**Six-rotor delivery drone with its box**

**Who and why**
- Courier firms that fly meals and small parcels between fixed landing pads, over traffic and water.
- One person at a pad loads the box, changes batteries and sends the aircraft off.

**Flight**
- Payload 5 kg, in a box holding at least 28 litres.
- Routes up to 4 km at about 50 km/h, batteries changed at the pad.
- 13 minutes of hovering with full load, on about 2.56 kW.
- Take-off mass under 25 kg, the authority's class limit.
- No more than 2.5 m across, turning blades included.

**Handling**
- Packs down by hand, without tools, to 1.5 m across for a van.
- The box is set down on a flat pad with nobody near. It must stay on through a 2.5 g jolt and a loss of power.
- Batteries change without tools.

**Safety**
- A failed battery must not stop it from landing.
- If control is lost, a separate system stops the propellers and slows the fall, even with the flight controller dead.

**Must fit**
- Our standard pack: 44.4 V, 8 Ah, 80 x 195 x 70 mm, 1.95 kg, XT90 plug.

**Environment**
- Outdoors, in light rain and dust.

**Volume and cost**
- 50 aircraft a year.
- Build cost under €9,000; all tooling under €10,000.
- The box is a consumable costing a few euros.

**Shop and suppliers**
- A small aircraft maker with an assembly hall and machine shop. Nearby firms do casting, moulding, composites, sheet metal, printing, forming, rubber, springs, packaging and electronics.

# The design

**What the brief means in newtons and watts**

I reckon with 17.05 kg for the aircraft with its batteries, 0.85 kg for the empty box and 5 kg of goods: 22.9 kg, or 37.4 N per rotor. For gusts and climbing I size each arm for 100 N. The box and goods weigh 57 N, so the 2.5 g jolt is about 145 N.

**Lifting 5 kg for 13 minutes**

1. **Rotors of 736 mm.** Lifting 37.4 N on 0.425 m² puts 224 W into the air. With the blades at 62 % and the motor at 84 %, that is 430 W a rotor, or 2.58 kW in all. Hover power rises as the diameter falls: at 620 mm it would be 2.58 x 736/620 = 3.06 kW, and the same energy would last just 11 minutes. Opposite shafts stand 1,600 mm apart at the blades. Neighbours are then 800 mm apart, with 64 mm between tips, and the span is 2.34 m.

2. **Direct-drive motors, bought whole.** Each takes 430 W in hover. At about 84 % efficiency and 2,640 rpm it gives 1.31 N m, against 1.4 rated and 2.9 peak. Thrust follows torque, so the peak is at most 37.4 x 2.9/1.31 = 83 N, inside the 100 N case. A reducer would add mass and wear for torque that isn't needed.

3. **Two packs in parallel.** They hold 710 Wh; 13.2 minutes at 2.58 kW uses 568 Wh, or 80 %. One pack would give half the time and leave nothing after a fault. Each has its own plug and 100 A fuse, and carries 29 A in hover. Left alone, a pack carries 58 A, too near the limit of a 60 A fuse. The power board has an ideal diode for each pack; without them, a shorted pack would draw on the other and could blow both fuses.

**Arms that fold past the legs**

4. **Sideways fold.** The legs hang from the arm roots and lean outward, so an arm folding down would strike them. The hinge pins stand upright about 350 mm from the centre. With blades folded first, the pod noses end about 650 mm from the centre. The blades are 344 mm long from bolt to tip, and lie back along the 448 mm between motor and fold.

5. **A screwed sleeve carries the bending.** At the fold, 100 N x 448 mm gives 45 N m. Through the pin alone, over two bushes whose middles are 7 mm apart, that is 6.4 kN, or over 200 MPa on a 6 x 5 mm polymer bush. Instead, an M52 x 2 sleeve draws the tongue's flange onto the fork's face. Fork, tongue and sleeve are turned 6061; all three are black anodised, and the sliding thread is greased.

6. **Carbon tubes.** The 30 x 27 arm tube sees 100 N x 395 mm / 912 mm³ = 43 MPa at its socket's mouth. The 35 x 32 root tube sees 64 N m / 1,268 mm³ = 50 MPa at the hub. An aluminium arm tube of the same size would weigh 145 g instead of 83 g.

7. **Two hub plates, 45 mm apart.** An arm's 64 N m becomes 1.4 kN in each plate. Carbon plate would be lighter, but the cost aim settles on laser-cut 1.5 mm 7075 here and bent 1.2 mm 5052 for the battery bay. I pay for that in mass.

**A box that stays on without power**

8. **Hooks through card tabs.** A winch would add a drum, a line and a motor, though the aircraft lands anyway. Two tabs rise from the box's end walls into channels at the bay's ends. Four 50 mm fingers enter 58 mm slots, and each carries 36 N in the jolt. The tabs hang almost under the hook axles, so the weight hardly turns the hooks.

9. **One servo, past dead centre.** A solenoid would need current or a second lock. Here a 14 mm crank rests 4° past centre on a stop. Opening under a hanging 57 N load, with friction of 0.3, needs 29 x 0.3 x 31/18 = 15 N in each link and at most 0.42 N m at the crank. The servo is rated at 1.2 N m and stalls at 3.4.

10. **Card, 1.5 mm thick.** It is cut and folded without moulds, and the tabs are doubled where the hooks pull.

**Falling safely with a dead controller**

11. **A spring-thrown parachute.** A gas charge needs special handling and replacement. This spring pushes 162 N cocked and 72 N after 100 mm: 11.7 J. A bronze keyhole plate holds the piston's stem; turning it takes 162 N x 5 mm x 0.6 = 0.5 N m, against a 3 N m servo.

12. **A sealed termination unit with its own cell and sensors.** It opens the motors' cut-off, then fires the parachute. Two bridle lines run to the side arms' forks.

**Shapes that 50 aircraft a year can pay for**

- Canopy: 1.2 mm ASA, vacuum-formed over simple raised tools, then routed. The shells part at the arm plane, so each draws off its tool.
- Brackets, leg clamps, housings and pack trays: PA12 printed from powder. Moulds for some thirty shapes would break the tooling limit. Bosses, cable ways and hollows can go where they are needed.
- Plates, bay and hooks: laser-cut, and bent where needed. Bends have an inside radius of one sheet thickness.
- Forks, tongues and sleeves: turned first, so faces and threads share one axis; the hinge features are milled afterwards.
- Motor mounts, covers and propeller hubs: milled 6061.
- Bought: motors, controllers, blades, tubes, servos, avionics, antennas, packs, fuses, parachute.

**Wires through a fold and down to the bay**

- Two 14 AWG supply wires and a throttle pair run inside each arm. A rounded nylon liner protects them at the fold, and rubber bungs grip them at both ends.
- 8 AWG leads rise from the packs' fuses through grommets in the bay roof to the power board between the hub plates.
- The arming switch and the termination unit's contact lie in series in the cut-off's enable loop.

**Order of assembly**

1. Fit posts and power board to the lower hub plate.
2. Build each arm from root block to motor, then screw it to the plate.
3. Close the pods; fit the upper plate with its avionics.
4. Bond the belly and upper shell round the arms; clamp on legs and antenna masts.
5. Build the bay with divider, servo, fuses and sockets, and hang it on four posts.
6. Build the parachute canister from its base up, cock the piston and pin its catch. Fit the tube, pull the pin, then fit parachute and cap.
7. Fit the hatch, then the propellers.
8. Strap each pack to its tray, slide it in, and turn one thumb screw.
9. Fit the hooks with their axles and links, and the box.

For service, four screws free the hatch over the avionics, and the canister tube comes off for a look at the catch. With the tube off, the cocked piston could fly out if the catch turned. So a 3 mm steel pin, 200 mm long, goes in before the tube comes off: down through holes in the piston and the spring seat, into an ear on the catch. It stands out of the canister's mouth, and the parachute can't be packed over it. So during packing only the catch holds the piston under one's hands. That hazard stays open: the catch needs a lock that can stay in until the cap is on. Until it has one, unplug its servo before packing, and plug it in again once the cap is on: without it the parachute can't fire.

**Check against the brief**

- Payload 5 kg: to be tested. Motor torque isn't shown to allow it: 1.31 N m in hover, against 1.4 rated, rests on the blades' estimated 62 %, so their torque must be measured before release.
- Box volume: met, about 32 litres.
- Take-off mass: met by estimate. The pieces and wires add up to about 17.9 kg with the empty box, so 22.9 kg loaded; to be weighed.
- 13 minutes on 2.56 kW: not shown. The estimate is 13.2 minutes at 2.58 kW, without 0.8 A x 44.4 V = 36 W for the electronics; the motor's loss is to be measured. Suppose its 84 % held only at 0.98 N m and 3,500 rpm, where the loss is 68 W, and all of that were in the copper. At 1.31 N m it would be 68 x (1.31/0.98)² = 122 W. Hover would then take 6 x (361 + 122) = 2.9 kW, over the stated power, and 13 minutes would use 628 Wh, or 88 % of the packs. A loss near that calls for a motor with less winding resistance.
- Route of 4 km: 4.8 minutes at 50 km/h, within the energy; the speed is to be tested.
- Span: met, 2.34 m.
- Folded size without tools: met, 1.30 m with the blades folded back along the arms.
- Box held through 2.5 g and power loss: the crank holds unpowered; card strength, above all when damp, is to be tested.
- Release with nobody near: to be tested. The box hangs only 17 mm above the ground, so the pad must be flat.
- Tool-free battery change: met, with a plug and a thumb screw per pack.
- Standard pack: met. Its 195 mm lie between tray stops 196 mm apart; strapped down it reaches 75 mm, under roof beams at 85 mm. The socket is an XT90.
- Landing on one pack: to be tested. It carries 58 A in hover, or 2,900/44.4 = 65 A with the motors' loss at its worst, under its 100 A fuse rating. The diodes keep a shorted pack from taking the other with it.
- Separate stop and slowed fall: provided; descent speed to be tested.
- Rain and dust: to be tested. The hatch is sealed, but the bay is open at its sides, so the solder joints of the battery sockets and arming switch, and the plugs of the box sensor and lamps, have to be sealed first.
- Build and tooling cost, and the box's few euros: not costed; suppliers' quotes are needed before release. Sheet aluminium, formed shells, printed nylon and folded card serve it.

One more weak spot is the fold. Hand-tightening at 6 N m clamps it with only about 0.7 kN, taking friction as 0.15 at thread and cone. Hover's 17 N m already shifts the contact to one side, and peak loads lean on the thread. Just to keep the joint from tipping at 100 N takes 45 N m / 25 mm = 1.8 kN, and keeping its faces shut all round takes over twice that, so the sleeve needs a way to clamp harder by hand, still to be worked out. Stiffness and wear there need a test. Only friction keeps the sleeve from unscrewing in flight, so it needs a spring catch, released by hand. That need is missed. The catch's step has to be worked out first: notches 15° apart would let the sleeve back off by up to 2 x 15/360 = 0.08 mm, enough to free the clamped faces. It also needs a seat that suits both the leg clamps and the antenna masts.

The sleeve's catch, its harder clamping and the lock for the parachute's catch aren't in the model below yet, and I hold up the release until they are.

design.py (build123d, millimetres) builds the pieces and their assembly, and ends with product, the parts list, where each made piece names the folder of its shop programs. Its other words: bodies: what moves as one, the first standing still; joins: how the copies of a body hold; joints: a tree, each at 0 in the pose drawn; stops: copies that meet at the end of a range; loops: pins that close a linkage; couples: gears, screws, belts and cables; followers: pushed along until they touch; springs: their two ends; cables: drawn only; order: each copy with the way it comes from, and how far; show: about six seconds of the product at work; carries: the load of its use; yearly: how many are made in a year; spec: the ratings, loads, sizes and flows of such a product; drives: what moves each axis; tools: tool points with their payload; balances: it walks, flies, swims or balances; harnesses: wires and cables with their ends, holds and runs, cut to length. Part 1 of 4:

FILE: design.py
"""Hexacopter delivery drone with its box: nose toward +x, battery leads toward -y."""

from functools import cache
from math import acos, atan2, copysign, cos, degrees, hypot, pi, radians, sin

from build123d import *


# ---------------------------------------------------------------- layout
ARMS = (30, 90, 150, 210, 270, 330)         # bearings of the arms
LEG_ARMS, MAST_ARMS = (0, 2, 3, 5), (1, 4)  # which of them carry a leg, which an antenna mast
ARM_Z, LOBE_END, DIHEDRAL = 458, 280, 4     # an arm's axis leaves its lobe at this height and radius, and rises outward
CLAMP_S, FOLD_S, MOTOR_S = 26, 78, 526      # stations along an arm, from the lobe's end
ROTOR_POSE = (-19, -60, 4, 3, -16, 19)
PITCH = {3: 0.5, 4: 0.7, 5: 0.8}            # ISO metric coarse threads
CLEAR = {3: 3.4, 4: 4.5}                    # clearance holes
PILOT_D = 2.3                               # for 2.9 thread-forming screws
BOND = 0.1                                  # play of a bonded round seat
LOCATING_D = 3.1                            # a hole that an M3 screw or a 3 mm dowel locates

BODY = [(0, 274, 1.65, 2.2), (30, 226, 1.85, 2.6), (60, 196, 2.05, 2.8), (90, 191, 2.15, 2.8),   # bearing, reach, fullness above and below
        (120, 199, 2.25, 2.8), (150, 213, 2.5, 2.8), (180, 216, 2.6, 2.8)]
CROWN, KEEL, SHELL_T, HOOPS = 147, 57, 1.2, 16      # heights from the arm plane; wall; sections of a shell
SEAM, SEAL_H, SEAL_PROUD, SEAL_INSIDE, SEAL_FOOT, SEAL_SQUEEZE, BELLY = 72, 3, 1.2, 2, 2.5, 1.1, -54
LOBE_START, LOBE_R, LOBE_FLARE, LOBE_BLEND = 160, 26, (0.27, 0.18), 30
HOLLOW_R, HOLLOW_DRAFT, HOLLOW_BLEND = 56, 0.05, 20
STUD_Z, FRONT_STUD, REAR_STUD = 90, 42, 136         # hatch studs: height and bearings
LUG_HALF, LUG_T, LUG_DROP, LUG_GLUE = 3.5, 2.5, 18, 0.15
GROMMET_ARMS, GROMMET_R, GROMMET_HOLE = (90, 270, 150), 252, 7
COLLAR_FROM, COLLAR_TO = -13, -3
DRIVER_D = 8                                        # holes in the belly for a driver to the lower root screws
STRIP_HALF, STRIP_SWEEP, STRIP_T, STRIP_GLUE = 9, 20, 1.2, 0.15     # a strip inside the seam between each two lobes laps both shells
SEAM_STRIPS = {"Nose seam strip": 0, "Front left seam strip": 60, "Rear left seam strip": 120, "Tail seam strip": 180, "Rear right seam strip": 240, "Front right seam strip": 300}

# ---------------------------------------------------------------- hub
HUB_Z, HUB_GAP, HUB_T = 426, 45, 1.5
HUB_R, HUB_FLAT, HUB_EYE = 167, 24, 44
WINDOW_R, WINDOW_D, CABLE_WINDOWS = 128, 44, (0, 180, 240, 300)
DECK_Z = HUB_Z + HUB_GAP + HUB_T
BLOCK_R, BLOCK_L, BLOCK_W, BLOCK_CORNER = 142.5, 45, 44, 4
BLOCK_WINDOW, BLOCK_SCREWS, BLOCK_THREAD = (27, 38, 5.5), (36, 35), 7.5
BLOCK_DOWELS, DOWEL_SEAT = [(18, 11.5), (-18, -11.5)], 4
ROOT_D, ROOT_WALL, ROOT_FROM, ROOT_TO, ROOT_WAY = 35, 1.5, -157, 56, 31
POSTS, POST_D, POST_L = (184, 106), 8, 20.5
POWER_FLAT, POWER_HOLES_R, STANDOFF_L, BOARD_T = 68, 70, 8, 1.6
POWER_HOLES, POWER_PADS, CABLE_WAY_X, CABLE_WAY_D = (0, 60, 120, 180, 240, 300), (10, 14), 55, 18
TIE_MOUNT, TIE_X = (12, 12, 4), 90
REGULATOR, REGULATOR_Y, REGULATOR_HOLES = (108, 60), -70, (76, 52)
TRAY, TRAY_T, DAMPERS, DAMPER_HOLE, DAMPER_H = (100, 72), 1.5, (86, 58), 6, 9
CONTROLLER, CUBE = (94, 44, 17), (38, 38, 14)
COMPUTER, COMPUTER_AT, COMPUTER_SCREWS = (86, 56, 22), (0, 70), (96, 28)
MODEM, MODEM_AT, RADIO, RADIO_AT, UNIT_SCREWS = (38, 60, 14), (-85, 0), (32, 58, 13), (85, 0), 70
UNIT_FOOT = 2                               # the units' lugs are screwed down from above

# ---------------------------------------------------------------- arm fold: sideways, since the legs stand under the arms
TUBE_D, TUBE_WALL, TUBE_L, TUBE_SEAT = 30, 1.5, 400, 8
BARREL_D, FORK_L, NOSE_L, FORK_WAY = 40, 79, 19, 28
FORK_SCREW, SHOULDER_D, SHOULDER_Z = -27, 42, -30.5         # a screw in the fork's shoulder clocks it to the root tube
CORE_D, CORE_R, CORE_DEPTH, CORES = 8.5, 19.3, 17.5, range(180, 391, 30)    # holes that lighten the fork
NOSE_D, NOSE_PILOT = 49.8, 7                # the fork's plain end leads the sleeve onto its thread
SLEEVE_THREAD, SLEEVE_PITCH, SLEEVE_GRIP, SLEEVE_TURNS = 52, 2, 10, 14.5    # a union nut: it draws the tongue's flange onto the fork's face
SLEEVE_D, SLEEVE_FROM, SLEEVE_STEP, SLEEVE_TO, SLEEVE_NECK = 64, -28, 12, 19, (49, 46)
SLEEVE_MOUTH, SLEEVE_RELIEF, SLEEVE_BORE = 58, (60, 5.5), 41.5
SLEEVE_KNURL = (SLEEVE_FROM + 5, SLEEVE_STEP - 5)           # the band that the hand grips
PIN_Y, PIN_Z, PIN_D, PIN_L, BUSH_D = 18, -9, 6, 26, 8
KNUCKLE_R, KNUCKLE_W, BUSH_FLANGE, SLOT_DEPTH, FORK_BEVEL = 6, 12, (12, 1), 15.3, 8
DISC_T, DISC_H = 0.6, 0.7                   # disc springs, 0.95 high when free: 530 N on the bushes keep a folded arm where it is set
SLOT_W = KNUCKLE_W + 2 * (BUSH_FLANGE[1] + DISC_H)
FLANGE_T, FLANGE_CONE, SOCKET_D, SOCKET_L, TONGUE_WAY = 5.5, 1.5, 36, 53, 24
RING_Z, RING_D, RING_CORD, RING_GROOVE, RING_LAND = 15, 38, 2, 2.7, (41.3, 12, 18)      # squeezed 12%: it keeps out grit and drags on the sleeve
SOCKET_SCREW, FOLD_RANGE = 36, 92
BUNG_BORE, BUNG_L, ROOT_BUNG_S, POD_BUNG_S = 7, 6, -126, 435

# ---------------------------------------------------------------- motor pod: heights from the arm's axis
MOTOR_D, POD_LOW, POD_TOP, POD_ROOF = 70, -11, 13, 3
POD_NECK, POD_NOSE, BOSS_D, BOSS_END, BOSS_SEAT, BOSS_WAY = (-38, 20), (40, 19), 36, -90, -40, 18
BOSS_SCREWS = (-78, -70)
POCKET_D, COVER_SCREW_Y, NOTCH_W, DRAIN = 66, 31, 9, (-27.5, 3)
COVER_T, FIN_H, FIN_GAP, FIN_PITCH, FIN_LAND = 1.5, 2.5, 3.4, 5, 8
FIN_GAPS = [side * (7.5 + FIN_PITCH * k) for side in (-1, 1) for k in range(6)]
MOTOR_PCD, PROP_PCD, SPIGOT_D, LEAD_R, LEAD_SLOT = 35, 23, 25, 26, (14, 6)
STATOR_D, STATOR_BORE, STATOR_Z, STATOR_H, SLOTS, POLES, AIR_GAP = 62, 28, 20, 18, 24, 28, 0.4
YOKE_BORE, YOKE_Z, BELL_TOP, VENTS, VENT_R, VENT_D = 67, (16, 41), 46, 8, 23.5, 10
CARRIER_D, SPIGOT_H, BELL_RECESS, SHAFT_D, SHAFT_HEAD = 44, 1.5, (34, 63), 10, 13
PROP_D, PROP_PITCH, BLADE_PIVOT, BLADE_Z, BLADE_EYE, WASHER_T = 736, 241, 24, 60, (18, 6), 0.5
PROP_HUB_W, PROP_HUB_T, PROP_PLATE_T, BLADE_RANGE = 32, 4, 2.5, (144, 139)
BOLT_D, BLADE_SLEEVE, WAVE_GAP = 5, (8, 5.2, 10), 0.7               # the bolt clamps plate and sleeve to the hub; the blade turns on the sleeve under a wave washer's 18 N
BLADE = [(28, 13, 5, 0, 0), (38, 15, 5, 0, 0), (52, 22, 4.6, 0.35, 1), (70, 38, 4.4, 0.7, 4), (90, 49, 4.4, 0.87, 6), (115, 52, 4.2, 0.9, 6),   # radius, chord, thickness,
         (160, 46, 3.6, 1, 5), (230, 38, 3, 1, 4), (300, 29, 2.3, 1, 3), (346, 20, 1.7, 1, 3), (PROP_D / 2, 9, 1.1, 1, 4)]           # share of the pitch, sweep
LIGHT, LIGHT_Z, LIGHT_WINDOW, CAP_T, CAP_SCREWS = (26, 14), -4, (23, 11), 8, (14, 7)

# ---------------------------------------------------------------- clamps, legs, masts
CLAMP_D, CLAMP_L, CLAMP_W, CLAMP_GAP, CLAMP_SCREWS, CLAMP_SEAT = 53, 42, 67, 1, (20, 54), 6
KEY_D, KEYS, SEAT_SPOT, WASHER = 12, (-10, 10), 10.6, (9, 4.3, 0.8)     # two cross holes in the fork take the pegs of each printed clamp half
LEG_D, LEG_WALL, LEG_L, LEG_LEAN, LEG_TOP = 20, 1.5, 470, 30, (-9, 0, -36)
LEG_SOCKET, LEG_PINCH = (30, 58), (-19, 48)
LEG_ROOF = (-4, 0, -14)                     # the socket's wall runs on past the leg's end, up to this point in the clamp
LEG_LOCK = 30                               # a screw through the socket's wall keeps the leg in
FOOT_D, FOOT_GRIP, FOOT_ROUND = 32, 22, 7
MAST_H, MAST_LEAN, PUCK_Y, PUCK, SADDLE_EAR = 81, -12, -5, (72, 15), 14
PUCK_NOTCHES, PUCK_NOTCH_D = 4, 8

BAY_Z, BAY_H, BAY_T = 306, 98, 1.2
WALL_X, HOOD_Y, FLOOR_Y, SKIRT, FASCIA, LIP = 170, 125, 140, 18, 30, 15
BEAM = (310, 22, 12)                                # two channels carry the roof on the posts
CHIMNEYS, CHIMNEY_D = (-134, 0, 134), 28            # cable ways
PORT_Z, PORT_D, PORT_COLLAR, PORT_SCREWS = 62, 24, 27, (40, 40)
FUSE, FUSE_AT, FUSE_SCREWS, FUSE_POLES = (24, 60, 22), (151, -50), 20, (12, 14)     # one beside each pack; the pitch and height of its terminals
WALL_SCREWS, WALL_SCREW_Z = (-112, -40, 40, 112), -11
DIVIDER_X, DIVIDER_Y, DIVIDER_SCREWS = 24, (-124, 120), [(x, y) for x in (-19, 19) for y in (-116, 84)]
PACK, PACK_X, PACK_PAD, STRAP_Y, STRAP = (80, 195, 70), 80, 1, 55, (20, 1.2)        # packs without their balance leads, straps without their overlap
PACK_TRAY, TRAY_LOCK_Y, TRAY_PLAY = (96, 202, 3), -129, 0.4     # a pack is strapped to its tray on the bench; the tray slides in and is locked by a thumb screw
TRAY_RAIL_W, TRAY_RAIL_LIP, TRAY_RAIL_SCREWS = 7, (3, 2), (-90, 0, 90)
TRAY_RAIL_X = PACK_TRAY[0] / 2 + TRAY_PLAY + TRAY_RAIL_W / 2
PLUG_AT, XT90, PLUG_TIGHT = (135, -151, 39), (20, 10, 21), 0.04     # the mouth of an XT90 socket, the housing's sizes, and its grip
CUP_D, CUP_L, CUP_PITCH = 6, 7, 11                  # its solder cups; the leads are soldered across them
LAMP_AT, LAMP_BEARING, LAMP_D, LAMP_DEPTH, LAMP_SEAT = (201, -168, 37), -30, 50, 14, 6
CORNER_FEET, CORNER_HEADS, CORNER_HEAD_Z = [(143, -128), (158, -128)], (144, 158), 88
SWITCH_Z, LATCH_SENSOR, BOX_SENSOR, BOX_SENSOR_Y = 73, (-16, 25), (14, 22, 10), 30
LATCH_SENSOR_SIZE, LATCH_SEAT = (8, 18, 10), 0.6    # its seat brings the sensor's face within 1 mm of the shut crank's rear pin

# ---------------------------------------------------------------- box release
PIVOT_X, PIVOT_Z, RAIL_Y, RAIL_T, RAIL_WEB, RAIL_DROP = 183, 6, 135, 1.5, 11, 32.5
FINGER_Y, FINGER_W, FINGER_TIP, FINGER_TAPER, LEVER = 60, 50, -20, (15, 8), 18      # the fingers find a slot that is 12 aside or 5 low, and draw the box home
RAMPS, GUIDE_Z, GUIDE_FLARE = (-112, 0, 112), (-29.5, -27.5), (24, 9)
BOX_STOP_SCREWS, BOX_STOP_Z = (142, 157), -20
AXLE_D, AXLE_HOLE, AXLE_GRIP, AXLE_END, CLIP_GROOVE, CLIP_W = 4, 4.2, 31, 3, 3.2, 0.65
CRANK_R, CRANK_PAST, CRANK_RANGE, CRANK_T, CRANK_W, HORN_SCREWS = 14, 4, 88, 2, 10, 7
SERVO, SERVO_SCREWS, SERVO_OFFSET, HORN_H = (20, 40, 36), (10, 48), 10, 13.5     # standard servo
CRANK_STOP = (10, 11)
LINK_W, LINK_Y, LINK_GRIP, LINK_HEAD = 9, 135.8, 4.5, (7, 1.5)
CRANK_Z = PIVOT_Z + LEVER
LINK_RISE = CRANK_R * sin(radians(CRANK_PAST))
LINK_RUN = PIVOT_X - CRANK_R * cos(radians(CRANK_PAST))

# ---------------------------------------------------------------- parachute: heights from the canister's foot
CAN_X, CAN_Z, CAN_D, CAN_WALL, CAN_FROM, CAN_TO, TUBE_TO = -238, 408, 106, 1, 23, 202, 187
CAN_BORE = CAN_D - 2 * CAN_WALL
BASE_T, BASE_TOP, BASE_PATTERN, BASE_WAY, BASE_WAY_D = 3.5, 36, (40, 36), (-20, 0), 13      # the base's rim stops the piston 1 mm past cocked
CAN_SCREWS, CAN_SCREW_Z = (115, 180, 245), 30                               # the tube comes off for a look at catch and spring
SEAT_Z, SEAT_T, SEAT_D, SEAT_SCREW_R = 43, 2, 92, 41
SPRING_D, SPRING_WIRE, SPRING_COILS, SPRING_FITTED, SPRING_FREE, STROKE = 47, 2.8, 8, 42, 221, 100   # 162 N cocked, 72 N at the stop, 11.7 J; drawn as its envelope
CROWN_Z, CROWN_T, STEM_D, STEM_NECK, STEM_HEAD = SEAT_Z + SEAT_T + SPRING_FITTED, 3, 8, 5, 14
PISTON_D, MOUTH_D, MOUTH_RAMP, GUIDE_D, GUIDE_H, GUIDE_FLANGE = 103.2, 101, 2, 12, 12, (14, 2)
SKIRT_TOP = 79                                                              # the piston's shoulder, which the mouth ring stops
CATCH_R, CATCH_BEARING, CATCH_T, CATCH_RANGE = 5, -45, 2, 90                # a keyhole plate whose axis is 5 from the stem: 162 N x 5 x (0.35 + 0.25) = 0.5 N m dry
CATCH_LOCK = (0, 28)                                                        # a 3 mm service pin, put in from above, locks the catch here
CATCH_HORN, CATCH_SPACER, CATCH_SERVO_H = 13, (5, 3.2, 4), 26               # low-profile standard servo
CAP_SKIRT, CAP_RING_Z, CAP_CORD, CAP_GROOVE = 17, CAN_TO - 10, 2.5, (103.2, 3.4)         # a foam ring seals the cap, and holds it until the spring pushes it off
BRIDLE_D, BRIDLE_NOTCH = 3, (9, 4)                                          # the bridle leaves over the ring's rounded lip, and down a channel in the cap's skirt
AERIAL_Y, AERIAL_Z, AERIAL_D, AERIAL_L = 74, 165, 28, 85
STOP_UNIT, STOP_UNIT_AT, STOP_SCREWS = (62, 68, 58), (-239, 0, 22), 7       # in the bay's frame
STOP_GLANDS, STOP_SOCKET = [(18, -6), (18, 6)], (0, STOP_UNIT[1] / 2 + 2, 30)
CAMERA, RANGER, SENSOR_WALL, SENSOR_Z, CAMERA_Y, RANGER_Y = (24, 24, 24), (32, 20, 24), -250, -44, -12, 13
NOSE_CAMERA = (288, 0, -54)                 # the units in the fittings at tail and nose

BOX, BOX_Z, CARD_T, GLUE_FLAP = (370, 355, 253), 17, 1.5, 40                 # four flaps are glued inside the end walls
TAB_W, TAB_H, TAB_SLOT = 290, 33, (58, 10)
LID, LID_SKIRT, LID_EAR = (380, 360), 67, 235
HAND_HOLE, HAND_HOLE_Z = (90, 30), 173


# ---------------------------------------------------------------- features
X, Y, Z = Vector(1, 0, 0), Vector(0, 1, 0), Vector(0, 0, 1)
CUT = Mode.SUBTRACT
SIDES = (1, -1)


def sind(angle):
    return sin(radians(angle))


def cosd(angle):
    return cos(radians(angle))


def polar(r, angle):
    return r * cosd(angle), r * sind(angle)


def circle_of(d, count, start=0):
    return [polar(d / 2, start + 360 * k / count) for k in range(count)]


def corners(size, at=(0, 0)):
    return [(at[0] + i * size[0] / 2, at[1] + j * size[1] / 2) for i in SIDES for j in SIDES]


def span(size, middle=0):
    return middle - size / 2, middle + size / 2


def aim(at, way):
    """The place of a piece whose z axis points that way."""
    return Plane(at, z_dir=way).location


def outline(points, plane=Plane.XY, r=0):
    with BuildSketch(plane) as sketch:
        with BuildLine():
            Polyline(*points, close=True)
        make_face()
        if r:
            fillet(sketch.vertices(), r)
    return sketch.sketch


def rectangle(u, v, plane=Plane.XY, r=0):
    return outline([(u[0], v[0]), (u[1], v[0]), (u[1], v[1]), (u[0], v[1])], plane, r)


def disc(d, plane=Plane.XY):
    with BuildSketch(plane) as sketch:
        Circle(d / 2)
    return sketch.sketch


def pad(x, y, z, r=0, along=Z, mode=Mode.ADD):
    """A rectangle extruded between these limits, with its edges along one axis rounded."""
    plane, u, v, w = (Plane.XY, x, y, z) if along is Z else (Plane.YZ, y, z, x) if along is X else (Plane.ZX, z, x, y)
    extrude(rectangle(u, v, plane.offset(min(w)), r), abs(w[1] - w[0]), dir=along, mode=mode)


def pocket(x, y, z, r=0, along=Z):
    pad(x, y, z, r, along, CUT)


def boss(at, way, d, length, mode=Mode.ADD):
    extrude(disc(d, Plane(at, z_dir=way)), length, mode=mode)


def hole(at, way, d, depth):
    boss(at, way, d, depth, CUT)


def tapped(at, way, d, depth):
    """A blind thread; the drill goes three pitches deeper."""
    hole(at, way, d, depth)
    hole(at, way, d - PITCH[d], depth + 3 * PITCH[d])


def hexagon(at, way, flats, length, mode=Mode.ADD):
    with BuildSketch(Plane(at, z_dir=way)) as sketch:
        RegularPolygon(flats / 2, 6, major_radius=False)
    extrude(sketch.sketch, length, mode=mode)


def turned(*points, mode=Mode.ADD):
    """A section given as (diameter, z), revolved about z."""
    revolve(outline([(d / 2, z) for d, z in points], Plane.XZ), Axis.Z, mode=mode)


def ring(outer, inner, z0, z1, mode=Mode.ADD):
    turned((inner, z0), (outer, z0), (outer, z1), (inner, z1), mode=mode)


def flange(at, out, up, width, length, t):
    """A wall bent from a sheet's edge with an inside radius of one thickness; 'at' is the middle of the outer corner."""
    with BuildSketch(Plane(at, x_dir=out, z_dir=out.cross(up))) as sketch:
        with Locations((-2 * t, 2 * t)):
            Circle(2 * t)
            Circle(t, mode=CUT)
            Rectangle(2 * t, 2 * t, align=(Align.MIN, Align.MAX), mode=Mode.INTERSECT)
        with Locations((0, 2 * t)):
            Rectangle(t, length - 2 * t, align=(Align.MAX, Align.MIN))
    extrude(sketch.sketch, width / 2, both=True)


# ---------------------------------------------------------------- standard parts
@cache
def make_button_screw(d, length):  # ISO 7380
    with BuildPart() as part:
        turned((0, -length), (0.77 * d, -length), (d, 0.12 * d - length), (d, 0), (1.9 * d, 0), (1.9 * d, 0.1 * d), (1.55 * d, 0.33 * d), (0.85 * d, 0.55 * d), (0, 0.55 * d))
        hexagon((0, 0, 0.2 * d), Z, (d + 1) / 2, d, CUT)
    return part.part


@cache
def make_cap_screw(d, length):  # ISO 4762
    with BuildPart() as part:
        turned((0, -length), (0.77 * d, -length), (d, 0.12 * d - length), (d, 0), (1.5 * d + 1, 0), (1.5 * d + 1, 0.9 * d), (1.3 * d + 1, d), (0, d))
        hexagon((0, 0, 0.45 * d), Z, d / 2 + 1, d, CUT)
    return part.part


@cache
def make_tapping_screw():  # 2.9 x 9.5, pan head
    with BuildPart() as part:
        turned((0, -9.5), (0.6, -9.5), (2.9, -7.2), (2.9, 0), (5.5, 0), (5.5, 1.4), (3.6, 2.4), (0, 2.4))
        hexagon((0, 0, 1.1), Z, 2.4, 2, CUT)
    return part.part


@cache
def make_lock_nut():  # ISO 10511 M4
    with BuildPart() as part:
        hexagon((0, 0, 0), Z, 7, 3.2)
        turned((0, 3.2), (6.6, 3.2), (5.6, 5), (0, 5))
        hole((0, 0, 0), Z, 4, 5)
    return part.part


@cache
def make_clinch_nut():  # M3
    with BuildPart() as part:
        turned((3, -0.9), (4.2, -0.9), (4.2, 0), (6.3, 0), (6.3, 1.5), (3, 1.5))
    return part.part


@cache
def make_ring(outer, inner, length):  # sleeves, washers, standoffs and inserts
    with BuildPart() as part:
        ring(outer, inner, 0, length)
    return part.part


@cache
def make_e_clip(groove, outside, t):  # DIN 6799
    with BuildPart() as part:
        ring(outside, groove, 0, t)
        pocket((0, outside), span(0.85 * groove), (0, t))
    return part.part


def make_o_ring(bore, cord):
    with BuildPart() as part:
        Torus((bore + cord) / 2, cord / 2)
    return part.part


def make_dowel(d, length):  # ISO 2338
    with BuildPart() as part:
        turned((0, 0), (0.8 * d, 0), (d, 0.1 * d), (d, length - 0.1 * d), (0.8 * d, length), (0, length))
    return part.part


def make_thumb_screw():  # DIN 464 M3 x 8
    with BuildPart() as part:
        turned((0, -8), (2.4, -8), (3, -7.6), (3, 0), (6, 0), (6, 5), (12, 5), (12, 7.2), (11.4, 7.5), (0, 7.5))
    return part.part


def make_tie_mount():
    with BuildPart() as part:
        pad(span(TIE_MOUNT[0]), span(TIE_MOUNT[1]), (0, TIE_MOUNT[2]), 1.5)
        pocket(span(5), span(TIE_MOUNT[1]), (1, 2.7))
    return part.part


def make_open_grommet(d, t):
    """For a hole d in a sheet t thick, whose top is z = 0."""
    with BuildPart() as part:
        ring(d + 3.5, d - 3, -t - 1, 1)
        ring(d + 4, d, -t, 0, CUT)
    return part.part


def make_grommet():
    with BuildPart() as part:
        turned((4.5, -SHELL_T - 1.5), (10, -SHELL_T - 1.5), (10, -SHELL_T - 0.2), (GROMMET_HOLE, -SHELL_T - 0.2), (GROMMET_HOLE, -0.1), (10, -0.1), (9, 1.5), (4.5, 1.5))
    return part.part


# ---------------------------------------------------------------- canopy: its origin is the middle of the arm plane
def body_row(bearing):
    """Reach and fullness of the body toward any bearing: a fair curve through the rows of BODY."""
    k = min(int(abs(bearing) / 30), 5)
    t = abs(bearing) / 30 - k
    rows = [BODY[abs(i) if i < 7 else 12 - i][1:] for i in range(k - 1, k + 3)]
    return [b + t * (c - a + t * (2 * a - 5 * b + 4 * c - d + t * (3 * (b - c) + d - a))) / 2 for a, b, c, d in zip(*rows)]


def blended(a, b, over):
    """The lesser of two distances, with the corner between the two faces filleted over that width."""
    return min(a, b) - max(over - abs(a - b), 0) ** 3 / (6 * over ** 2)


def off_skin(x, y, z):
    """About how far a point lies outside the canopy: the body and six flared lobes, less the canister's hollow."""
    reach, above, below = body_row(degrees(atan2(y, x)))
    high, n = (CROWN, above) if z > 0 else (KEEL, below)
    gap = hypot(x, y, z) * (1 - ((hypot(x, y) / reach) ** n + abs(z / high) ** n) ** (-1 / n))
    for bearing in ARMS:
        along, across = polar(hypot(x, y), degrees(atan2(y, x)) - bearing)
        if along > abs(across) / 2:
            wide, tall = (LOBE_R + (LOBE_END - max(along, LOBE_START)) * flare for flare in LOBE_FLARE)
            gap = blended(gap, tall * (hypot(across / wide, z / tall, max(LOBE_START - along, 0) / wide) - 1), LOBE_BLEND)
    return -blended(-gap, hypot(x - CAN_X, y) - HOLLOW_R - abs(z) * HOLLOW_DRAFT, HOLLOW_BLEND)


def skin_slope(x, y, z):
    return [off_skin(x + a, y + b, z + c) - off_skin(x - a, y - b, z - c) for a, b, c in ((0.5, 0, 0), (0, 0.5, 0), (0, 0, 0.5))]


def on_skin(point, depth=0, keep=(0, 0, 0)):
    """The point projected onto the skin, or to that depth under it, without moving along 'keep'."""
    for last in (False,) * 5 + (True,):
        slope = skin_slope(*point)
        lost = sum(s * k for s, k in zip(slope, keep))
        way = [s - lost * k for s, k in zip(slope, keep)]
        step = (depth * hypot(*slope) if last else off_skin(*point)) / hypot(*way) ** 2
        point = tuple(p - w * step for p, w in zip(point, way))
    return point


@cache
def level_point(bearing, z, depth=0):
    """Where the skin crosses height z toward that bearing."""
    near, far = 1, 320
    for _ in range(14):
        middle = (near + far) / 2
        near, far = (middle, far) if off_skin(*polar(middle, bearing), z) < 0 else (near, middle)
    return on_skin((*polar(near, bearing), z), depth, (0, 0, 1))


def skin_place(point):
    """A place on the skin, its z axis pointing outward."""
    return aim(point, tuple(skin_slope(*point)))


def closed_curve(points):
    return Wire([Edge.make_spline(points, periodic=True, parameters=list(range(len(points) + 1)))])


def waterline(z, depth=0):
    return closed_curve([level_point(bearing, z, depth) for bearing in range(0, 360, 4)])


def skin_line(a, b, depth, steps):
    """Points at even steps over the skin, from a toward b."""
    if steps == 1:
        return [a]
    middle = on_skin([(p + q) / 2 for p, q in zip(a, b)], depth)
    return skin_line(a, middle, depth, steps // 2) + skin_line(middle, b, depth, steps // 2)


@cache
def hoop_points(z, depth):
    """Sections of a shell, from its level outline at z out to its rim: six arches over the lobes, six bays between them."""
    half, panels, ribs = degrees(atan2(LOBE_R, LOBE_END)), [], []
    for bearing in ARMS:
        out, aside = Vector(polar(1, bearing)), Vector(polar(1, bearing + 90))
        arch = [on_skin(tuple(out * LOBE_END - aside * LOBE_R * cosd(a) + Z * copysign(LOBE_R, z) * sind(a)), depth, tuple(out)) for a in range(0, 181, 18)]
        ends = [polar(hypot(LOBE_END, LOBE_R), b) for b in (bearing + half, bearing + 60 - half)]
        rim = Edge.make_spline([ends[0], *(level_point(bearing + b, 0) for b in (7, 9, 12, 16, 22, 30, 38, 44, 48, 51, 53)), ends[1]])
        panels += [(bearing - 16, 32, arch[:-1]), (bearing + 16, 28, [arch[-1], *(on_skin(tuple(rim @ (k / 24)), depth, (0, 0, 1)) for k in range(1, 24))])]
    for start, sweep, rim in panels:
        rim = [(x, y, copysign(max(abs(high), LUG_GLUE / 2), z)) for x, y, high in rim]     # the bond line between the shells
        tops = [level_point(start + sweep * k / len(rim), z, depth) for k in range(len(rim))]
        ribs.append([skin_line(a, b, depth, HOOPS) + [b] for a, b in zip(tops, rim)])
    return [[[rib[i] for rib in panel + ribs[(k + 1) % len(ribs)][:1]] for k, panel in enumerate(ribs)] for i in range(HOOPS + 1)]


def hoop(panels):
    return [Edge.make_spline(points, parameters=list(range(len(points)))) for points in panels]


def lofted(hoops):
    return [*Shell.make_loft([Wire(edges) for edges in hoops]).faces()]


def strip(one, other):
    return [Face.make_surface_from_curves(a, b) for a, b in zip(one, other)]


def lobed_wall(z, floor):
    """The wall between the skin and a second, smaller loft: open at height z, or shut there by a floor."""
    outer, inner = ([hoop(panels) for panels in hoop_points(z + depth * floor, depth)] for depth in (0, SHELL_T))
    middle = [Face(Wire(outer[0])), Face(Wire(inner[0]))] if floor else strip(outer[0], inner[0])
    return Solid(Shell(lofted(outer) + lofted(inner) + strip(outer[-1], inner[-1]) + middle)).fix()


def dome(depth, start):
    """The body above height 'start', that far under its skin."""
    levels = [start + (CROWN - start) * sind(a) for a in range(8, 81, 8)]
    rings = [closed_curve([on_skin(level_point(bearing, z), depth) for bearing in range(0, 360, 4)]) for z in levels]
    return Solid.make_loft([waterline(start, depth), *rings, Vertex(0, 0, CROWN - depth)])


STUDS = [skin_place(level_point(side * bearing, STUD_Z)) for bearing in (FRONT_STUD, REAR_STUD) for side in SIDES]
GROMMETS = [skin_place(on_skin((*polar(GROMMET_R, bearing), LOBE_R))) for bearing in GROMMET_ARMS]
BELLY_HOLES = [*((x, 0, CHIMNEY_D + 6) for x in CHIMNEYS), *((x, y, POST_D + 3) for x, y in corners(POSTS) + DIVIDER_SCREWS)]


def make_upper_shell():
    with BuildPart() as part:
        add(lobed_wall(SEAM, False))
        with Locations(*GROMMETS):
            Cylinder(GROMMET_HOLE / 2, 8, mode=CUT)
    return part.part


def make_belly_shell():
    with BuildPart() as part:
        add(lobed_wall(BELLY, True))
        with BuildSketch(Plane.XY.offset(BELLY - 5)):
            for x, y, d in BELLY_HOLES + BELLY_WAYS:
                with Locations((x, y)):
                    Circle(d / 2)
        extrude(amount=25, mode=CUT)
    return part.part


def make_hatch():
    with BuildPart() as part:
        add(dome(0, SEAM + SEAL_H))
        add(dome(SHELL_T, SEAM), mode=CUT)
        with Locations(*STUDS):
            Cylinder(CLEAR[4] / 2, 8, mode=CUT)
    return part.part


def make_hatch_seal():
    """Its foot is glued round the shell's rim; the hatch's edge sinks into its top."""
    foot, top = SEAM - SEAL_FOOT, SEAM + SEAL_H + SEAL_SQUEEZE
    with BuildPart() as part:
        loft([Face(waterline(z, -SEAL_PROUD)) for z in (foot, top)])
        loft([Face(waterline(z, -BOND)) for z in (foot - 0.5, SEAM)], mode=CUT)
        loft([Face(waterline(z, SHELL_T + SEAL_INSIDE)) for z in (SEAM - 0.5, top + 0.5)], mode=CUT)
    return part.part


def make_hatch_lug(bearing, side):  # bonded inside the upper shell
    under = SHELL_T + LUG_GLUE
    stud = Plane(skin_place(level_point(bearing, STUD_Z))).offset(-under)
    sections = []
    for z in range(SEAM - LUG_DROP, STUD_Z + 7, 6):
        face = under + (SEAL_INSIDE + 0.3) * (SEAM <= z <= SEAM + 2 * SEAL_H)                  # it steps round the seal
        outer, inner = ([level_point(bearing + k * LUG_HALF, z, depth) for k in (-1, 0, 1)] for depth in (face, face + LUG_T))
        sections.append(Face(Wire([Edge.make_spline(outer), Edge.make_line(outer[2], inner[2]), Edge.make_spline(inner[::-1]), Edge.make_line(inner[0], outer[0])])))
    with BuildPart() as part:
        loft(sections, ruled=True)
        boss(stud.origin - stud.z_dir, -stud.z_dir, 11, 7)
        hole(stud.origin + stud.z_dir, -stud.z_dir, 5, 10)
        if side < 0:
            mirror(about=Plane.XZ, mode=Mode.REPLACE)
    return part.part


@cache
def inner_bays(z):
    """The inside of a shell between its lobes."""
    return lofted([hoop(panels) for panels in hoop_points(z, SHELL_T)])[1::2]


def make_seam_strip(bearing):
    rim, sections = Edge.make_spline([level_point(bearing + b, 0) for b in range(-STRIP_SWEEP, STRIP_SWEEP + 1, 2)]), []
    below, above = (inner_bays(z)[bearing // 60 - 1] for z in (BELLY + SHELL_T, SEAM))
    for k in range(41):
        at, out = rim @ (k / 40), (rim % (k / 40)).cross(Z)
        wall = [(above if z > 0 else below).find_intersection_points(Axis(at + Z * STRIP_HALF * z / 7, out))[0][0] for z in range(-7, 8, 2)]
        outer, inner = ([point - out * (STRIP_GLUE + t) for point in wall] for t in (0, STRIP_T))
        sections.append(Wire([*hoop([outer]), Edge.make_line(outer[-1], inner[-1]), *hoop([inner[::-1]]), Edge.make_line(inner[0], outer[0])]))
    with BuildPart() as part:
        add(Solid.make_loft(sections))
    return part.part


def make_lobe_collar():
    with BuildPart() as part:
        for x in (COLLAR_FROM, COLLAR_TO):
            with BuildSketch(Plane.YZ.offset(x)):
                Ellipse(*(LOBE_R - x * flare - SHELL_T - 0.2 for flare in LOBE_FLARE))
        loft()
        Cylinder(ROOT_D / 2 + BOND, 40, rotation=(0, 90 - DIHEDRAL, 0), mode=CUT)
    return part.part


# ---------------------------------------------------------------- hub
ROOT_AXIS = Vector(cosd(DIHEDRAL), 0, sind(DIHEDRAL))
ROOT_SEAT = Vector(LOBE_END - BLOCK_R, 0, ARM_Z - HUB_Z - HUB_GAP / 2) + ROOT_AXIS * ROOT_FROM      # in the block
ROOT_LOCK = 20                                                                                      # the locking screw, from that seat
ROOT_SCREWS = [tuple(Vector(point).rotate(Axis.Z, bearing))[:2] for bearing in ARMS for point in corners(BLOCK_SCREWS, (BLOCK_R, 0))]
BELLY_WAYS = [(x, y, DRIVER_D) for x, y in ROOT_SCREWS]
POWER_POSTS = [polar(POWER_HOLES_R, bearing) for bearing in POWER_HOLES]
REGULATOR_POSTS = corners(REGULATOR_HOLES, (0, REGULATOR_Y))
DECK_SCREWS = corners(COMPUTER_SCREWS, COMPUTER_AT) + [(x, y + side * UNIT_SCREWS / 2) for x, y in (MODEM_AT, RADIO_AT) for side in SIDES]


def hub_plate(holes):
    with BuildSketch() as sketch:
        add(outline([Vector(HUB_R, y).rotate(Axis.Z, bearing) for bearing in ARMS for y in (-HUB_FLAT, HUB_FLAT)], r=6))
        Circle(HUB_EYE / 2, mode=CUT)
        with PolarLocations(WINDOW_R, len(ARMS)):
            Circle(WINDOW_D / 2, mode=CUT)
        with PolarLocations(BLOCK_R, len(ARMS), ARMS[0]):
            Circle(13, mode=CUT)
        for d, points in [(CLEAR[3], ROOT_SCREWS), *holes]:
            with Locations(*points):
                Circle(d / 2, mode=CUT)
    return sketch.sketch


def make_lower_hub_plate():
    with BuildPart() as part:
        extrude(hub_plate([(4.2, POWER_POSTS), (CLEAR[4], corners(POSTS)), (50, circle_of(136, len(ARMS), ARMS[0]))]), HUB_T, dir=Z)
        with BuildSketch(), PolarLocations(BLOCK_R, len(ARMS), ARMS[0]):            # a hole and a slot for each block's dowels
            with Locations(BLOCK_DOWELS[0]):
                Circle(LOCATING_D / 2)
            with Locations(BLOCK_DOWELS[1]):
                SlotOverall(LOCATING_D + 0.8, LOCATING_D, rotation=degrees(atan2(*BLOCK_DOWELS[0][::-1])))
        extrude(amount=HUB_T, mode=CUT)
    return part.part


def make_upper_hub_plate():
    under_units = [MODEM_AT, RADIO_AT, COMPUTER_AT, (0, REGULATOR_Y)]
    with BuildPart() as part:
        extrude(hub_plate([(4.2, REGULATOR_POSTS + DECK_SCREWS), (DAMPER_HOLE, corners(DAMPERS)), (28, under_units),
                           (CABLE_WAY_D, circle_of(2 * CABLE_WAY_X, 2))]), HUB_T, dir=Z)
    return part.part


def make_root_block():
    with BuildPart() as part:
        pad(span(BLOCK_L), span(BLOCK_W), span(HUB_GAP), BLOCK_CORNER)
        pocket(span(BLOCK_WINDOW[0]), span(BLOCK_WINDOW[1]), span(HUB_GAP), BLOCK_WINDOW[2])
        hole(ROOT_SEAT, ROOT_AXIS, ROOT_D + BOND, BLOCK_L)
        hole(ROOT_SEAT, -ROOT_AXIS, ROOT_WAY, 6)
        for x, y in corners(BLOCK_SCREWS):
            for side in SIDES:
                tapped((x, y, side * HUB_GAP / 2), Z * -side, 3, BLOCK_THREAD)
        hole(ROOT_SEAT + ROOT_AXIS * ROOT_LOCK, Y, 3, BLOCK_W)
        for x, y in BLOCK_DOWELS:
            hole((x, y, -HUB_GAP / 2), Z, 3, DOWEL_SEAT)
            hole((x, y, -HUB_GAP / 2), Z, 2.8, DOWEL_SEAT + 0.6)
    return part.part


def make_root_tube():
    with BuildPart() as part:
        ring(ROOT_D, ROOT_D - 2 * ROOT_WALL, 0, ROOT_TO - ROOT_FROM)
        for z in (ROOT_LOCK, FOLD_S + FORK_SCREW - ROOT_FROM):                      # drilled in one jig: they clock the fork to the block
            hole((0, 0, z), Y, LOCATING_D, ROOT_D)
    return part.part


def make_power_board():
    with BuildPart() as part:
        with BuildSketch() as plan:
            RegularPolygon(POWER_FLAT, len(ARMS), major_radius=False)
            fillet(plan.vertices(), 6)
            with Locations(*POWER_POSTS):
                Circle(1.6, mode=CUT)
            with Locations(*corners(POWER_PADS)):
                Circle(2.2, mode=CUT)
        extrude(amount=BOARD_T)
    return part.part


def make_regulator_board():
    with BuildPart() as part:
        pad(span(REGULATOR[0]), span(REGULATOR[1]), (0, BOARD_T), 3)
        with Locations(*corners(REGULATOR_HOLES)):
            Hole(1.6)
    return part.part


def make_controller_tray():
    with BuildPart() as part:
        pad(span(TRAY[0]), span(TRAY[1]), (0, TRAY_T), 7)
        pocket(span(64), span(26), (0, TRAY_T), 6)
        with Locations(*corners(DAMPERS)):
            Hole(DAMPER_HOLE / 2)
    return part.part


def make_damper():
    top = DAMPER_H + TRAY_T
    with BuildPart() as part:
        turned((3, -HUB_T - 1.5), (8, -HUB_T - 1.5), (8, -HUB_T), (DAMPER_HOLE, -HUB_T), (DAMPER_HOLE, 0), (10, 0), (13, 3), (13, DAMPER_H - 3), (10, DAMPER_H),
               (DAMPER_HOLE, DAMPER_H), (DAMPER_HOLE, top), (8, top), (8, top + 1.5), (3, top + 1.5))
    return part.part


def case(size, screws=()):
    """The housing of a bought unit, standing on z = 0 and tapped M3 from below."""
    pad(span(size[0]), span(size[1]), (0, size[2]), 3)
    for x, y in screws:
        hole((x, y, 0), Z, 3, 6)


def case_on_lugs(size, screws):
    """The housing of a bought unit, with a lug at its foot for each screw."""
    for x, y in screws:
        pad(span(12, x), span(12, y), (0, UNIT_FOOT), 1)
        hole((x, y, 0), Z, CLEAR[3], UNIT_FOOT)
    case(size)


def sockets(unit, top):
    """The JST GH sockets in a unit's top."""
    for x, y, pins in PORTS[unit].values():
        pocket(span(1.25 * pins + 1.8, x), span(4.6, y), (top - 3.2, top))


PORTS = {"Flight controller": {"power": (-38, -15, 6), "aux": (38, -15, 4), "main": (-38, -5, 8), "can1": (26, 15, 4), "can2": (26, -15, 4),
                               "radio": (38, 0, 4), "link": (-26, 15, 3), "range": (-38, 7, 4), "chute": (-38, 16, 4), "backup": (38, 15, 6)},
         "Companion computer": {"power": (34, -18, 4), "link": (-26, -20, 3), "usb": (-34, -4, 4), "down": (-34, 14, 4), "ahead": (34, 14, 4)},
         "Modem": {"usb": (6, 22, 4)}, "Radio": {"data": (-6, 0, 4)}, "Box sensor": {"signal": (0, 0, 3)}}


def make_flight_controller():
    with BuildPart() as part:
        case(CONTROLLER)
        pad(span(CUBE[0]), span(CUBE[1]), (CONTROLLER[2], CONTROLLER[2] + CUBE[2]), 3)
        sockets("Flight controller", CONTROLLER[2])
    return part.part


def make_companion_computer():
    with BuildPart() as part:
        case_on_lugs(COMPUTER, corners(COMPUTER_SCREWS))
        for x in range(-18, 19, 6):
            pocket(span(3.5, x), span(COMPUTER[1]), (COMPUTER[2] - 5, COMPUTER[2]))
        sockets("Companion computer", COMPUTER[2])
    return part.part


def make_modem():
    with BuildPart() as part:
        case_on_lugs(MODEM, circle_of(UNIT_SCREWS, 2, 90))
        sockets("Modem", MODEM[2])
    return part.part


def make_radio():
    with BuildPart() as part:
        case_on_lugs(RADIO, circle_of(UNIT_SCREWS, 2, 90))
        sockets("Radio", RADIO[2])
        hexagon((7, 20, RADIO[2]), Z, 8, 8)
        boss((7, 20, RADIO[2]), Z, 7, 55)
    return part.part


# ---------------------------------------------------------------- arm fold: z runs outward from the face where fork and tongue meet
FORK_BARREL = [(BARREL_D - 1, -FORK_L), (BARREL_D, 0.5 - FORK_L), (BARREL_D, SHOULDER_Z), (SHOULDER_D, SHOULDER_Z + 0.5), (SHOULDER_D, -NOSE_L - 2.5), (SLEEVE_THREAD, -NOSE_L)]


def make_fold_fork():
    seat, bore, edge = ROOT_TO - FOLD_S, ROOT_D + BOND, SLEEVE_THREAD / 2
    with BuildPart() as part:
        turned((bore + 1, -FORK_L), *FORK_BARREL, (SLEEVE_THREAD, -NOSE_PILOT - 1),
               (NOSE_D, -NOSE_PILOT), (NOSE_D, -0.5), (NOSE_D - 1, 0), (FORK_WAY + 1, 0), (FORK_WAY, -1), (FORK_WAY, seat + 4), (FORK_WAY + 4, seat), (bore, seat), (bore, 0.5 - FORK_L))
        pocket(span(SLOT_W), (0, NOSE_D), (-SLOT_DEPTH, 0))
        extrude(outline([(NOSE_D / 2 - FORK_BEVEL, 0), (NOSE_D / 2 + 2, 0), (NOSE_D / 2 + 2, -FORK_BEVEL - 2)], Plane.YZ), edge, both=True, mode=CUT)
        for angle in CORES:
            hole((*polar(CORE_R, angle), 0), -Z, CORE_D, CORE_DEPTH)
        for s in KEYS:
            hole((-edge, 0, CLAMP_S + s - FOLD_S), X, KEY_D, 2 * edge)
        hole((0, 0, FORK_SCREW), Y, 3, edge)
        hole((-edge, PIN_Y, PIN_Z), X, PIN_D - 0.5, 2 * edge)                       # the pin stands on a step, and is driven out from below
        hole((-edge, PIN_Y, PIN_Z), X, PIN_D, edge + PIN_L / 2)
        hole((-PIN_L / 2, PIN_Y, PIN_Z), -X, 8, edge)
    return part.part


def knuckle():
    with BuildSketch(Plane.YZ) as sketch:
        with Locations((PIN_Y, PIN_Z)):
            Circle(KNUCKLE_R)
            Rectangle(2 * KNUCKLE_R, -PIN_Z, align=(Align.CENTER, Align.MIN))
    return sketch.sketch


TONGUE_OUTSIDE = [(SOCKET_D - 1, SOCKET_L), (SOCKET_D, SOCKET_L - 0.5), (SOCKET_D, RING_LAND[2] + 4), (RING_LAND[0], RING_LAND[2]), (RING_LAND[0], FLANGE_T + FLANGE_CONE), (NOSE_D, FLANGE_T)]


def make_fold_tongue():
    bore = TUBE_D + BOND
    with BuildPart() as part:
        turned((TONGUE_WAY, 0), (TONGUE_WAY, TUBE_SEAT - 3), (TONGUE_WAY + 3, TUBE_SEAT), (bore, TUBE_SEAT), (bore, SOCKET_L - 0.5), (bore + 1, SOCKET_L), *TONGUE_OUTSIDE, (NOSE_D, 0))
        ring(NOSE_D, RING_D, *span(RING_GROOVE, RING_Z), CUT)
        ring(NOSE_D, SOCKET_D, FLANGE_T + FLANGE_CONE + 1, RING_LAND[1], CUT)
        extrude(knuckle(), KNUCKLE_W / 2, both=True)
        hole((-KNUCKLE_W, PIN_Y, PIN_Z), X, BUSH_D, 2 * KNUCKLE_W)
        hole((0, -SOCKET_D, SOCKET_SCREW), Y, 3, 2 * SOCKET_D)
    return part.part


def make_wire_liner():
    """It lines the tongue's bore, and gives the wires a round edge to bend over when the arm folds."""
    with BuildPart() as part:
        turned((TONGUE_WAY - 6, -2), (TONGUE_WAY - 0.2, -2), (TONGUE_WAY - 0.2, TUBE_SEAT - 3), (TONGUE_WAY + 2.8, TUBE_SEAT), (TONGUE_WAY, TUBE_SEAT), (TONGUE_WAY - 6, 2))
        fillet(part.edges().group_by(Axis.Z)[0].sort_by(SortBy.RADIUS)[0], 2.5)
    return part.part


SLEEVE_INSIDE = [(SLEEVE_MOUTH, SLEEVE_FROM), (SLEEVE_MOUTH, -NOSE_L - 1), (SLEEVE_THREAD, -NOSE_L), (SLEEVE_THREAD, FLANGE_T), (NOSE_D, FLANGE_T),
                 (SLEEVE_BORE + 1.5, FLANGE_T + 0.8 * FLANGE_CONE), (SLEEVE_BORE, FLANGE_T + 3), (SLEEVE_BORE, SLEEVE_TO - 1.5), (SLEEVE_BORE + 1.2, SLEEVE_TO)]


def make_lock_sleeve():
    with BuildPart() as part:
        turned(*SLEEVE_INSIDE, (SLEEVE_NECK[1], SLEEVE_TO), (SLEEVE_NECK[0], SLEEVE_STEP), (SLEEVE_D - 8, SLEEVE_STEP - 1), (SLEEVE_D, SLEEVE_KNURL[1]),
               (SLEEVE_D, SLEEVE_KNURL[0]), (SLEEVE_MOUTH + 2, SLEEVE_FROM))
        ring(SLEEVE_RELIEF[0], NOSE_D, SLEEVE_GRIP - NOSE_L, SLEEVE_RELIEF[1], CUT)
    return part.part


def make_fold_spring():  # DIN 2093, as fitted
    bore, outer = PIN_D + 0.2, BUSH_FLANGE[0]
    with BuildPart() as part:
        turned((outer, 0), (outer, DISC_T), (bore, DISC_H), (bore, DISC_H - DISC_T))
    return part.part


def make_fold_bush():
    with BuildPart() as part:
        turned((PIN_D + 0.06, -5), (BUSH_D, -5), (BUSH_D, 0), (BUSH_FLANGE[0], 0), BUSH_FLANGE, (PIN_D + 0.06, BUSH_FLANGE[1]))
    return part.part


def make_arm_tube():
    with BuildPart() as part:
        ring(TUBE_D, TUBE_D - 2 * TUBE_WALL, 0, TUBE_L)
        for z in (SOCKET_SCREW - TUBE_SEAT, *(TUBE_L + x - BOSS_SEAT for x in BOSS_SCREWS)):
            hole((0, -TUBE_D, z), Y, LOCATING_D, 2 * TUBE_D)
    return part.part


def make_wire_bung(bore):
    """A rubber cup that is pushed into a tube and grips the arm's wires."""
    with BuildPart() as part:
        turned((BUNG_BORE, -BUNG_L / 2), (bore, -BUNG_L / 2), (bore, BUNG_L / 2), (bore - 3, BUNG_L / 2), (bore - 3, 2 - BUNG_L / 2),
               (BUNG_BORE + 4, 2 - BUNG_L / 2), (BUNG_BORE + 4, BUNG_L / 2), (BUNG_BORE, BUNG_L / 2))
    return part.part


# ---------------------------------------------------------------- motor pod: the origin is where the shaft's axis meets the arm's
def pod_plan():
    """The motor's circle, drawn out along tangents to the neck and to the nose."""
    r = MOTOR_D / 2
    touch = [polar(r, degrees(atan2(y, x) + copysign(acos(r / hypot(x, y)), x))) for x, y in (POD_NECK, POD_NOSE)]
    with BuildSketch() as sketch:
        with BuildLine():
            for side in SIDES:
                neck, a, b, nose = [(x, side * y) for x, y in (POD_NECK, *touch, POD_NOSE)]
                Line(neck, a)
                ThreePointArc(a, (0, side * r), b)
                Line(b, nose)
            for x, y in (POD_NECK, POD_NOSE):
                Line((x, -y), (x, y))
        make_face()
    return sketch.sketch


def pod_pocket():
    with BuildSketch() as sketch:
        Circle(POCKET_D / 2)
        with PolarLocations(COVER_SCREW_Y + 2, 2, 90):
            Circle(5.5, mode=CUT)
        fillet([v for v in sketch.vertices() if abs(v.Y) > 1 and abs(v.X) > 1], 5.5)
    return sketch.sketch


def lead_slots(count, more=0):
    with BuildSketch() as sketch:
        with PolarLocations(LEAD_R, count):
            SlotOverall(LEAD_SLOT[0] + more, LEAD_SLOT[1] + more, rotation=90)
    return sketch.sketch


def make_lead_bush():
    under = Pos(0, 0, POD_TOP - POD_ROOF)
    with BuildPart() as part:
        extrude(under * lead_slots(1, 2), POD_ROOF, dir=Z)
        extrude(under * lead_slots(1, 4), 0.8, dir=-Z)
        extrude(lead_slots(1), POD_TOP, dir=Z, mode=CUT)
    return part.part

def make_motor_mount():
    with BuildPart() as part:
        extrude(Pos(0, 0, POD_LOW) * pod_plan(), POD_TOP - POD_LOW, dir=Z)
        boss((BOSS_END, 0, 0), X, BOSS_D, POD_NECK[0] - BOSS_END)
        hole((BOSS_END, 0, 0), X, TUBE_D + BOND, BOSS_SEAT - BOSS_END)
        chamfer(part.edges().group_by(Axis.X)[0], 0.4)
        hole((BOSS_SEAT, 0, 0), X, BOSS_WAY, 12)
        extrude(Pos(0, 0, POD_LOW) * pod_pocket(), POD_TOP - POD_ROOF - POD_LOW, dir=Z, mode=CUT)
        pocket((0, POD_NOSE[0]), span(NOTCH_W), (POD_LOW, 1))
        hole((0, 0, 0), Z, SPIGOT_D, POD_TOP)
        extrude(lead_slots(1, 2), POD_TOP, dir=Z, mode=CUT)
        for x, y in circle_of(MOTOR_PCD, 4, 45):
            hole((x, y, 0), Z, CLEAR[4], POD_TOP)
        for side in SIDES:
            tapped((0, side * COVER_SCREW_Y, POD_LOW), Z, 3, 7.5)
            tapped((POD_NOSE[0], side * CAP_SCREWS[0], CAP_SCREWS[1]), -X, 3, 6)
        for x in BOSS_SCREWS:
            hole((x, -BOSS_D, 0), Y, 3, 2 * BOSS_D)
    return part.part


def make_finned_cover():
    with BuildPart() as part:
        extrude(pod_plan(), COVER_T + FIN_H, dir=-Z)
        for x, width in [(0, FIN_LAND), *((x, FIN_GAP) for x in FIN_GAPS)]:
            pocket(span(width, x), span(2 * MOTOR_D), (-COVER_T - FIN_H, -COVER_T))
        with Locations((0, COVER_SCREW_Y), (0, -COVER_SCREW_Y)):
            Hole(CLEAR[3] / 2)
        hole((DRAIN[0], 0, 0), -Z, DRAIN[1], COVER_T)
    return part.part


def make_motor_controller():
    with BuildPart() as part:
        boss((0, 0, 0), Z, POCKET_D - 4, 11)
        pad((-8, 29), span(44), (0, 11), mode=Mode.INTERSECT)
    return part.part


def make_motor_stator():
    """The fixed half of the motor: its base, with the bearings inside, and the wound core."""
    low, top = POD_TOP - SPIGOT_H, STATOR_Z + STATOR_H
    with BuildPart() as part:
        turned((SHAFT_D + 0.06, low), (SPIGOT_D - 0.65, low), (SPIGOT_D - 0.05, low + 0.3), (SPIGOT_D - 0.05, POD_TOP), (MOTOR_D - 1, POD_TOP), (MOTOR_D - 1, POD_TOP + 2),
               (CARRIER_D, POD_TOP + 2), (CARRIER_D, STATOR_Z), (STATOR_BORE, STATOR_Z), (STATOR_BORE, top), (SHAFT_D + 0.06, top))
        extrude(lead_slots(4), STATOR_Z, dir=Z, mode=CUT)
        for x, y in circle_of(MOTOR_PCD, 4, 45):
            hole((x, y, 0), Z, 4, STATOR_Z)
        with BuildSketch(Plane.XY.offset(STATOR_Z)):
            Circle(STATOR_D / 2)
            Circle(STATOR_BORE / 2, mode=CUT)
            with PolarLocations(STATOR_D / 2, SLOTS, 180 / SLOTS):
                Rectangle(3, 1.6, mode=CUT)
        extrude(amount=STATOR_H)
        with BuildSketch(Plane.XY.offset(STATOR_Z - 2.5)):
            with PolarLocations(LEAD_R, SLOTS):
                Rectangle(6, 5.4)
        extrude(amount=STATOR_H + 5)
    return part.part


def make_motor_rotor():
    """The turning half: vented bell, shaft and magnet ring."""
    low, rim, spigot = POD_TOP - SPIGOT_H, YOKE_Z[1], SHAFT_HEAD - 0.05
    with BuildPart() as part:
        turned((0, low), (SHAFT_D, low), (SHAFT_D, rim - 2), (MOTOR_D, rim - 2), (MOTOR_D, BELL_TOP - 2), (MOTOR_D - 6, BELL_TOP), (spigot, BELL_TOP),
               (spigot, BELL_TOP + 2.5), (spigot - 1, BELL_TOP + 3), (0, BELL_TOP + 3))
        ring(*BELL_RECESS, rim - 2, BELL_TOP - 2.5, CUT)
        for x, y in circle_of(2 * VENT_R, VENTS, 180 / VENTS):
            hole((x, y, rim - 2), Z, VENT_D, 10)
        for x, y in circle_of(PROP_PCD, 4, 45):
            hole((x, y, rim - 2), Z, 3, 10)
        with BuildSketch(Plane.XY.offset(STATOR_Z)):
            Circle(YOKE_BORE / 2 + 0.5)
            Circle(STATOR_D / 2 + AIR_GAP, mode=CUT)
            with PolarLocations(YOKE_BORE / 2, POLES):
                Rectangle(8, 1.4, mode=CUT)
        extrude(amount=STATOR_H)
        ring(MOTOR_D, YOKE_BORE, *YOKE_Z)
        ring(MOTOR_D, MOTOR_D - 0.8, *span(0.6, rim), CUT)                          # the seam between ring and bell
    return part.part


def propeller_plan(waist):
    """Two eyes for the blades, joined by tangents to a round middle."""
    eye = BLADE_EYE[0] / 2
    turn = degrees(acos((waist / 2 - eye) / BLADE_PIVOT))
    (ax, ay), (bx, by) = polar(waist / 2, turn), polar(eye, turn)
    with BuildSketch() as sketch:
        with BuildLine():
            for i in SIDES:
                ThreePointArc((-ax, i * ay), (0, i * waist / 2), (ax, i * ay))
                ThreePointArc((i * (BLADE_PIVOT + bx), by), (i * (BLADE_PIVOT + eye), 0), (i * (BLADE_PIVOT + bx), -by))
                for j in SIDES:
                    Line((i * ax, j * ay), (i * (BLADE_PIVOT + bx), j * by))
        make_face()
    return sketch.sketch


PAD_H = BLADE_Z - BLADE_EYE[1] / 2 - WASHER_T - BELL_TOP
PLATE_Z = BLADE_Z + BLADE_EYE[1] / 2 + WASHER_T + WAVE_GAP
SLEEVE_SEAT = BELL_TOP + PAD_H + BLADE_SLEEVE[2] - PLATE_Z


def make_propeller_hub():
    with BuildPart() as part:
        extrude(propeller_plan(PROP_HUB_W), PAD_H, dir=Z)
        pocket(span(2 * BLADE_PIVOT - BLADE_EYE[0]), span(2 * PROP_HUB_W), (PROP_HUB_T, PAD_H))
        Hole(SHAFT_HEAD / 2)
        with PolarLocations(PROP_PCD / 2, 4, 45):
            Hole(CLEAR[3] / 2)
        with Locations((0, 0, PAD_H)), PolarLocations(BLADE_PIVOT, 2):
            CounterBoreHole(BOLT_D / 2, BLADE_SLEEVE[0] / 2, SLEEVE_SEAT)
    return part.part


def make_propeller_plate():
    with BuildPart() as part:
        extrude(propeller_plan(22), PROP_PLATE_T, dir=Z)
        Hole(5)
        with PolarLocations(BLADE_PIVOT, 2):
            Hole(BOLT_D / 2 + 0.1)
    return part.part


def make_blade(hand):
    """hand 1 lifts when it turns anticlockwise, seen from above; the origin is its bolt."""
    sections = []
    for radius, chord, thick, share, sweep in BLADE:
        angle = share * degrees(atan2(PROP_PITCH, 2 * pi * radius))
        foil = [(chord / 2 * cosd(a) - sweep, thick / 2 * sind(a) * (1 + 0.4 * share * cosd(a)) + 0.04 * share * chord * sind(a) ** 2) for a in range(0, 361, 30)]
        foil = [(radius - BLADE_PIVOT, u * cosd(angle) - v * sind(angle), u * sind(angle) + v * cosd(angle)) for u, v in foil]
        sections.append(Face(Wire(hoop([foil[:7], foil[6:]]))))
    with BuildPart() as part:
        loft(sections)
        Cylinder(BLADE_EYE[0] / 2, BLADE_EYE[1], rotation=(0, 0, 180))
        Hole(BLADE_SLEEVE[0] / 2 + 0.05)
        if hand < 0:
            mirror(about=Plane.XZ, mode=Mode.REPLACE)
    return part.part


def make_light_board():
    with BuildPart() as part:
        pad(span(LIGHT[0]), span(LIGHT[1]), (0, BOARD_T), 1)
    return part.part
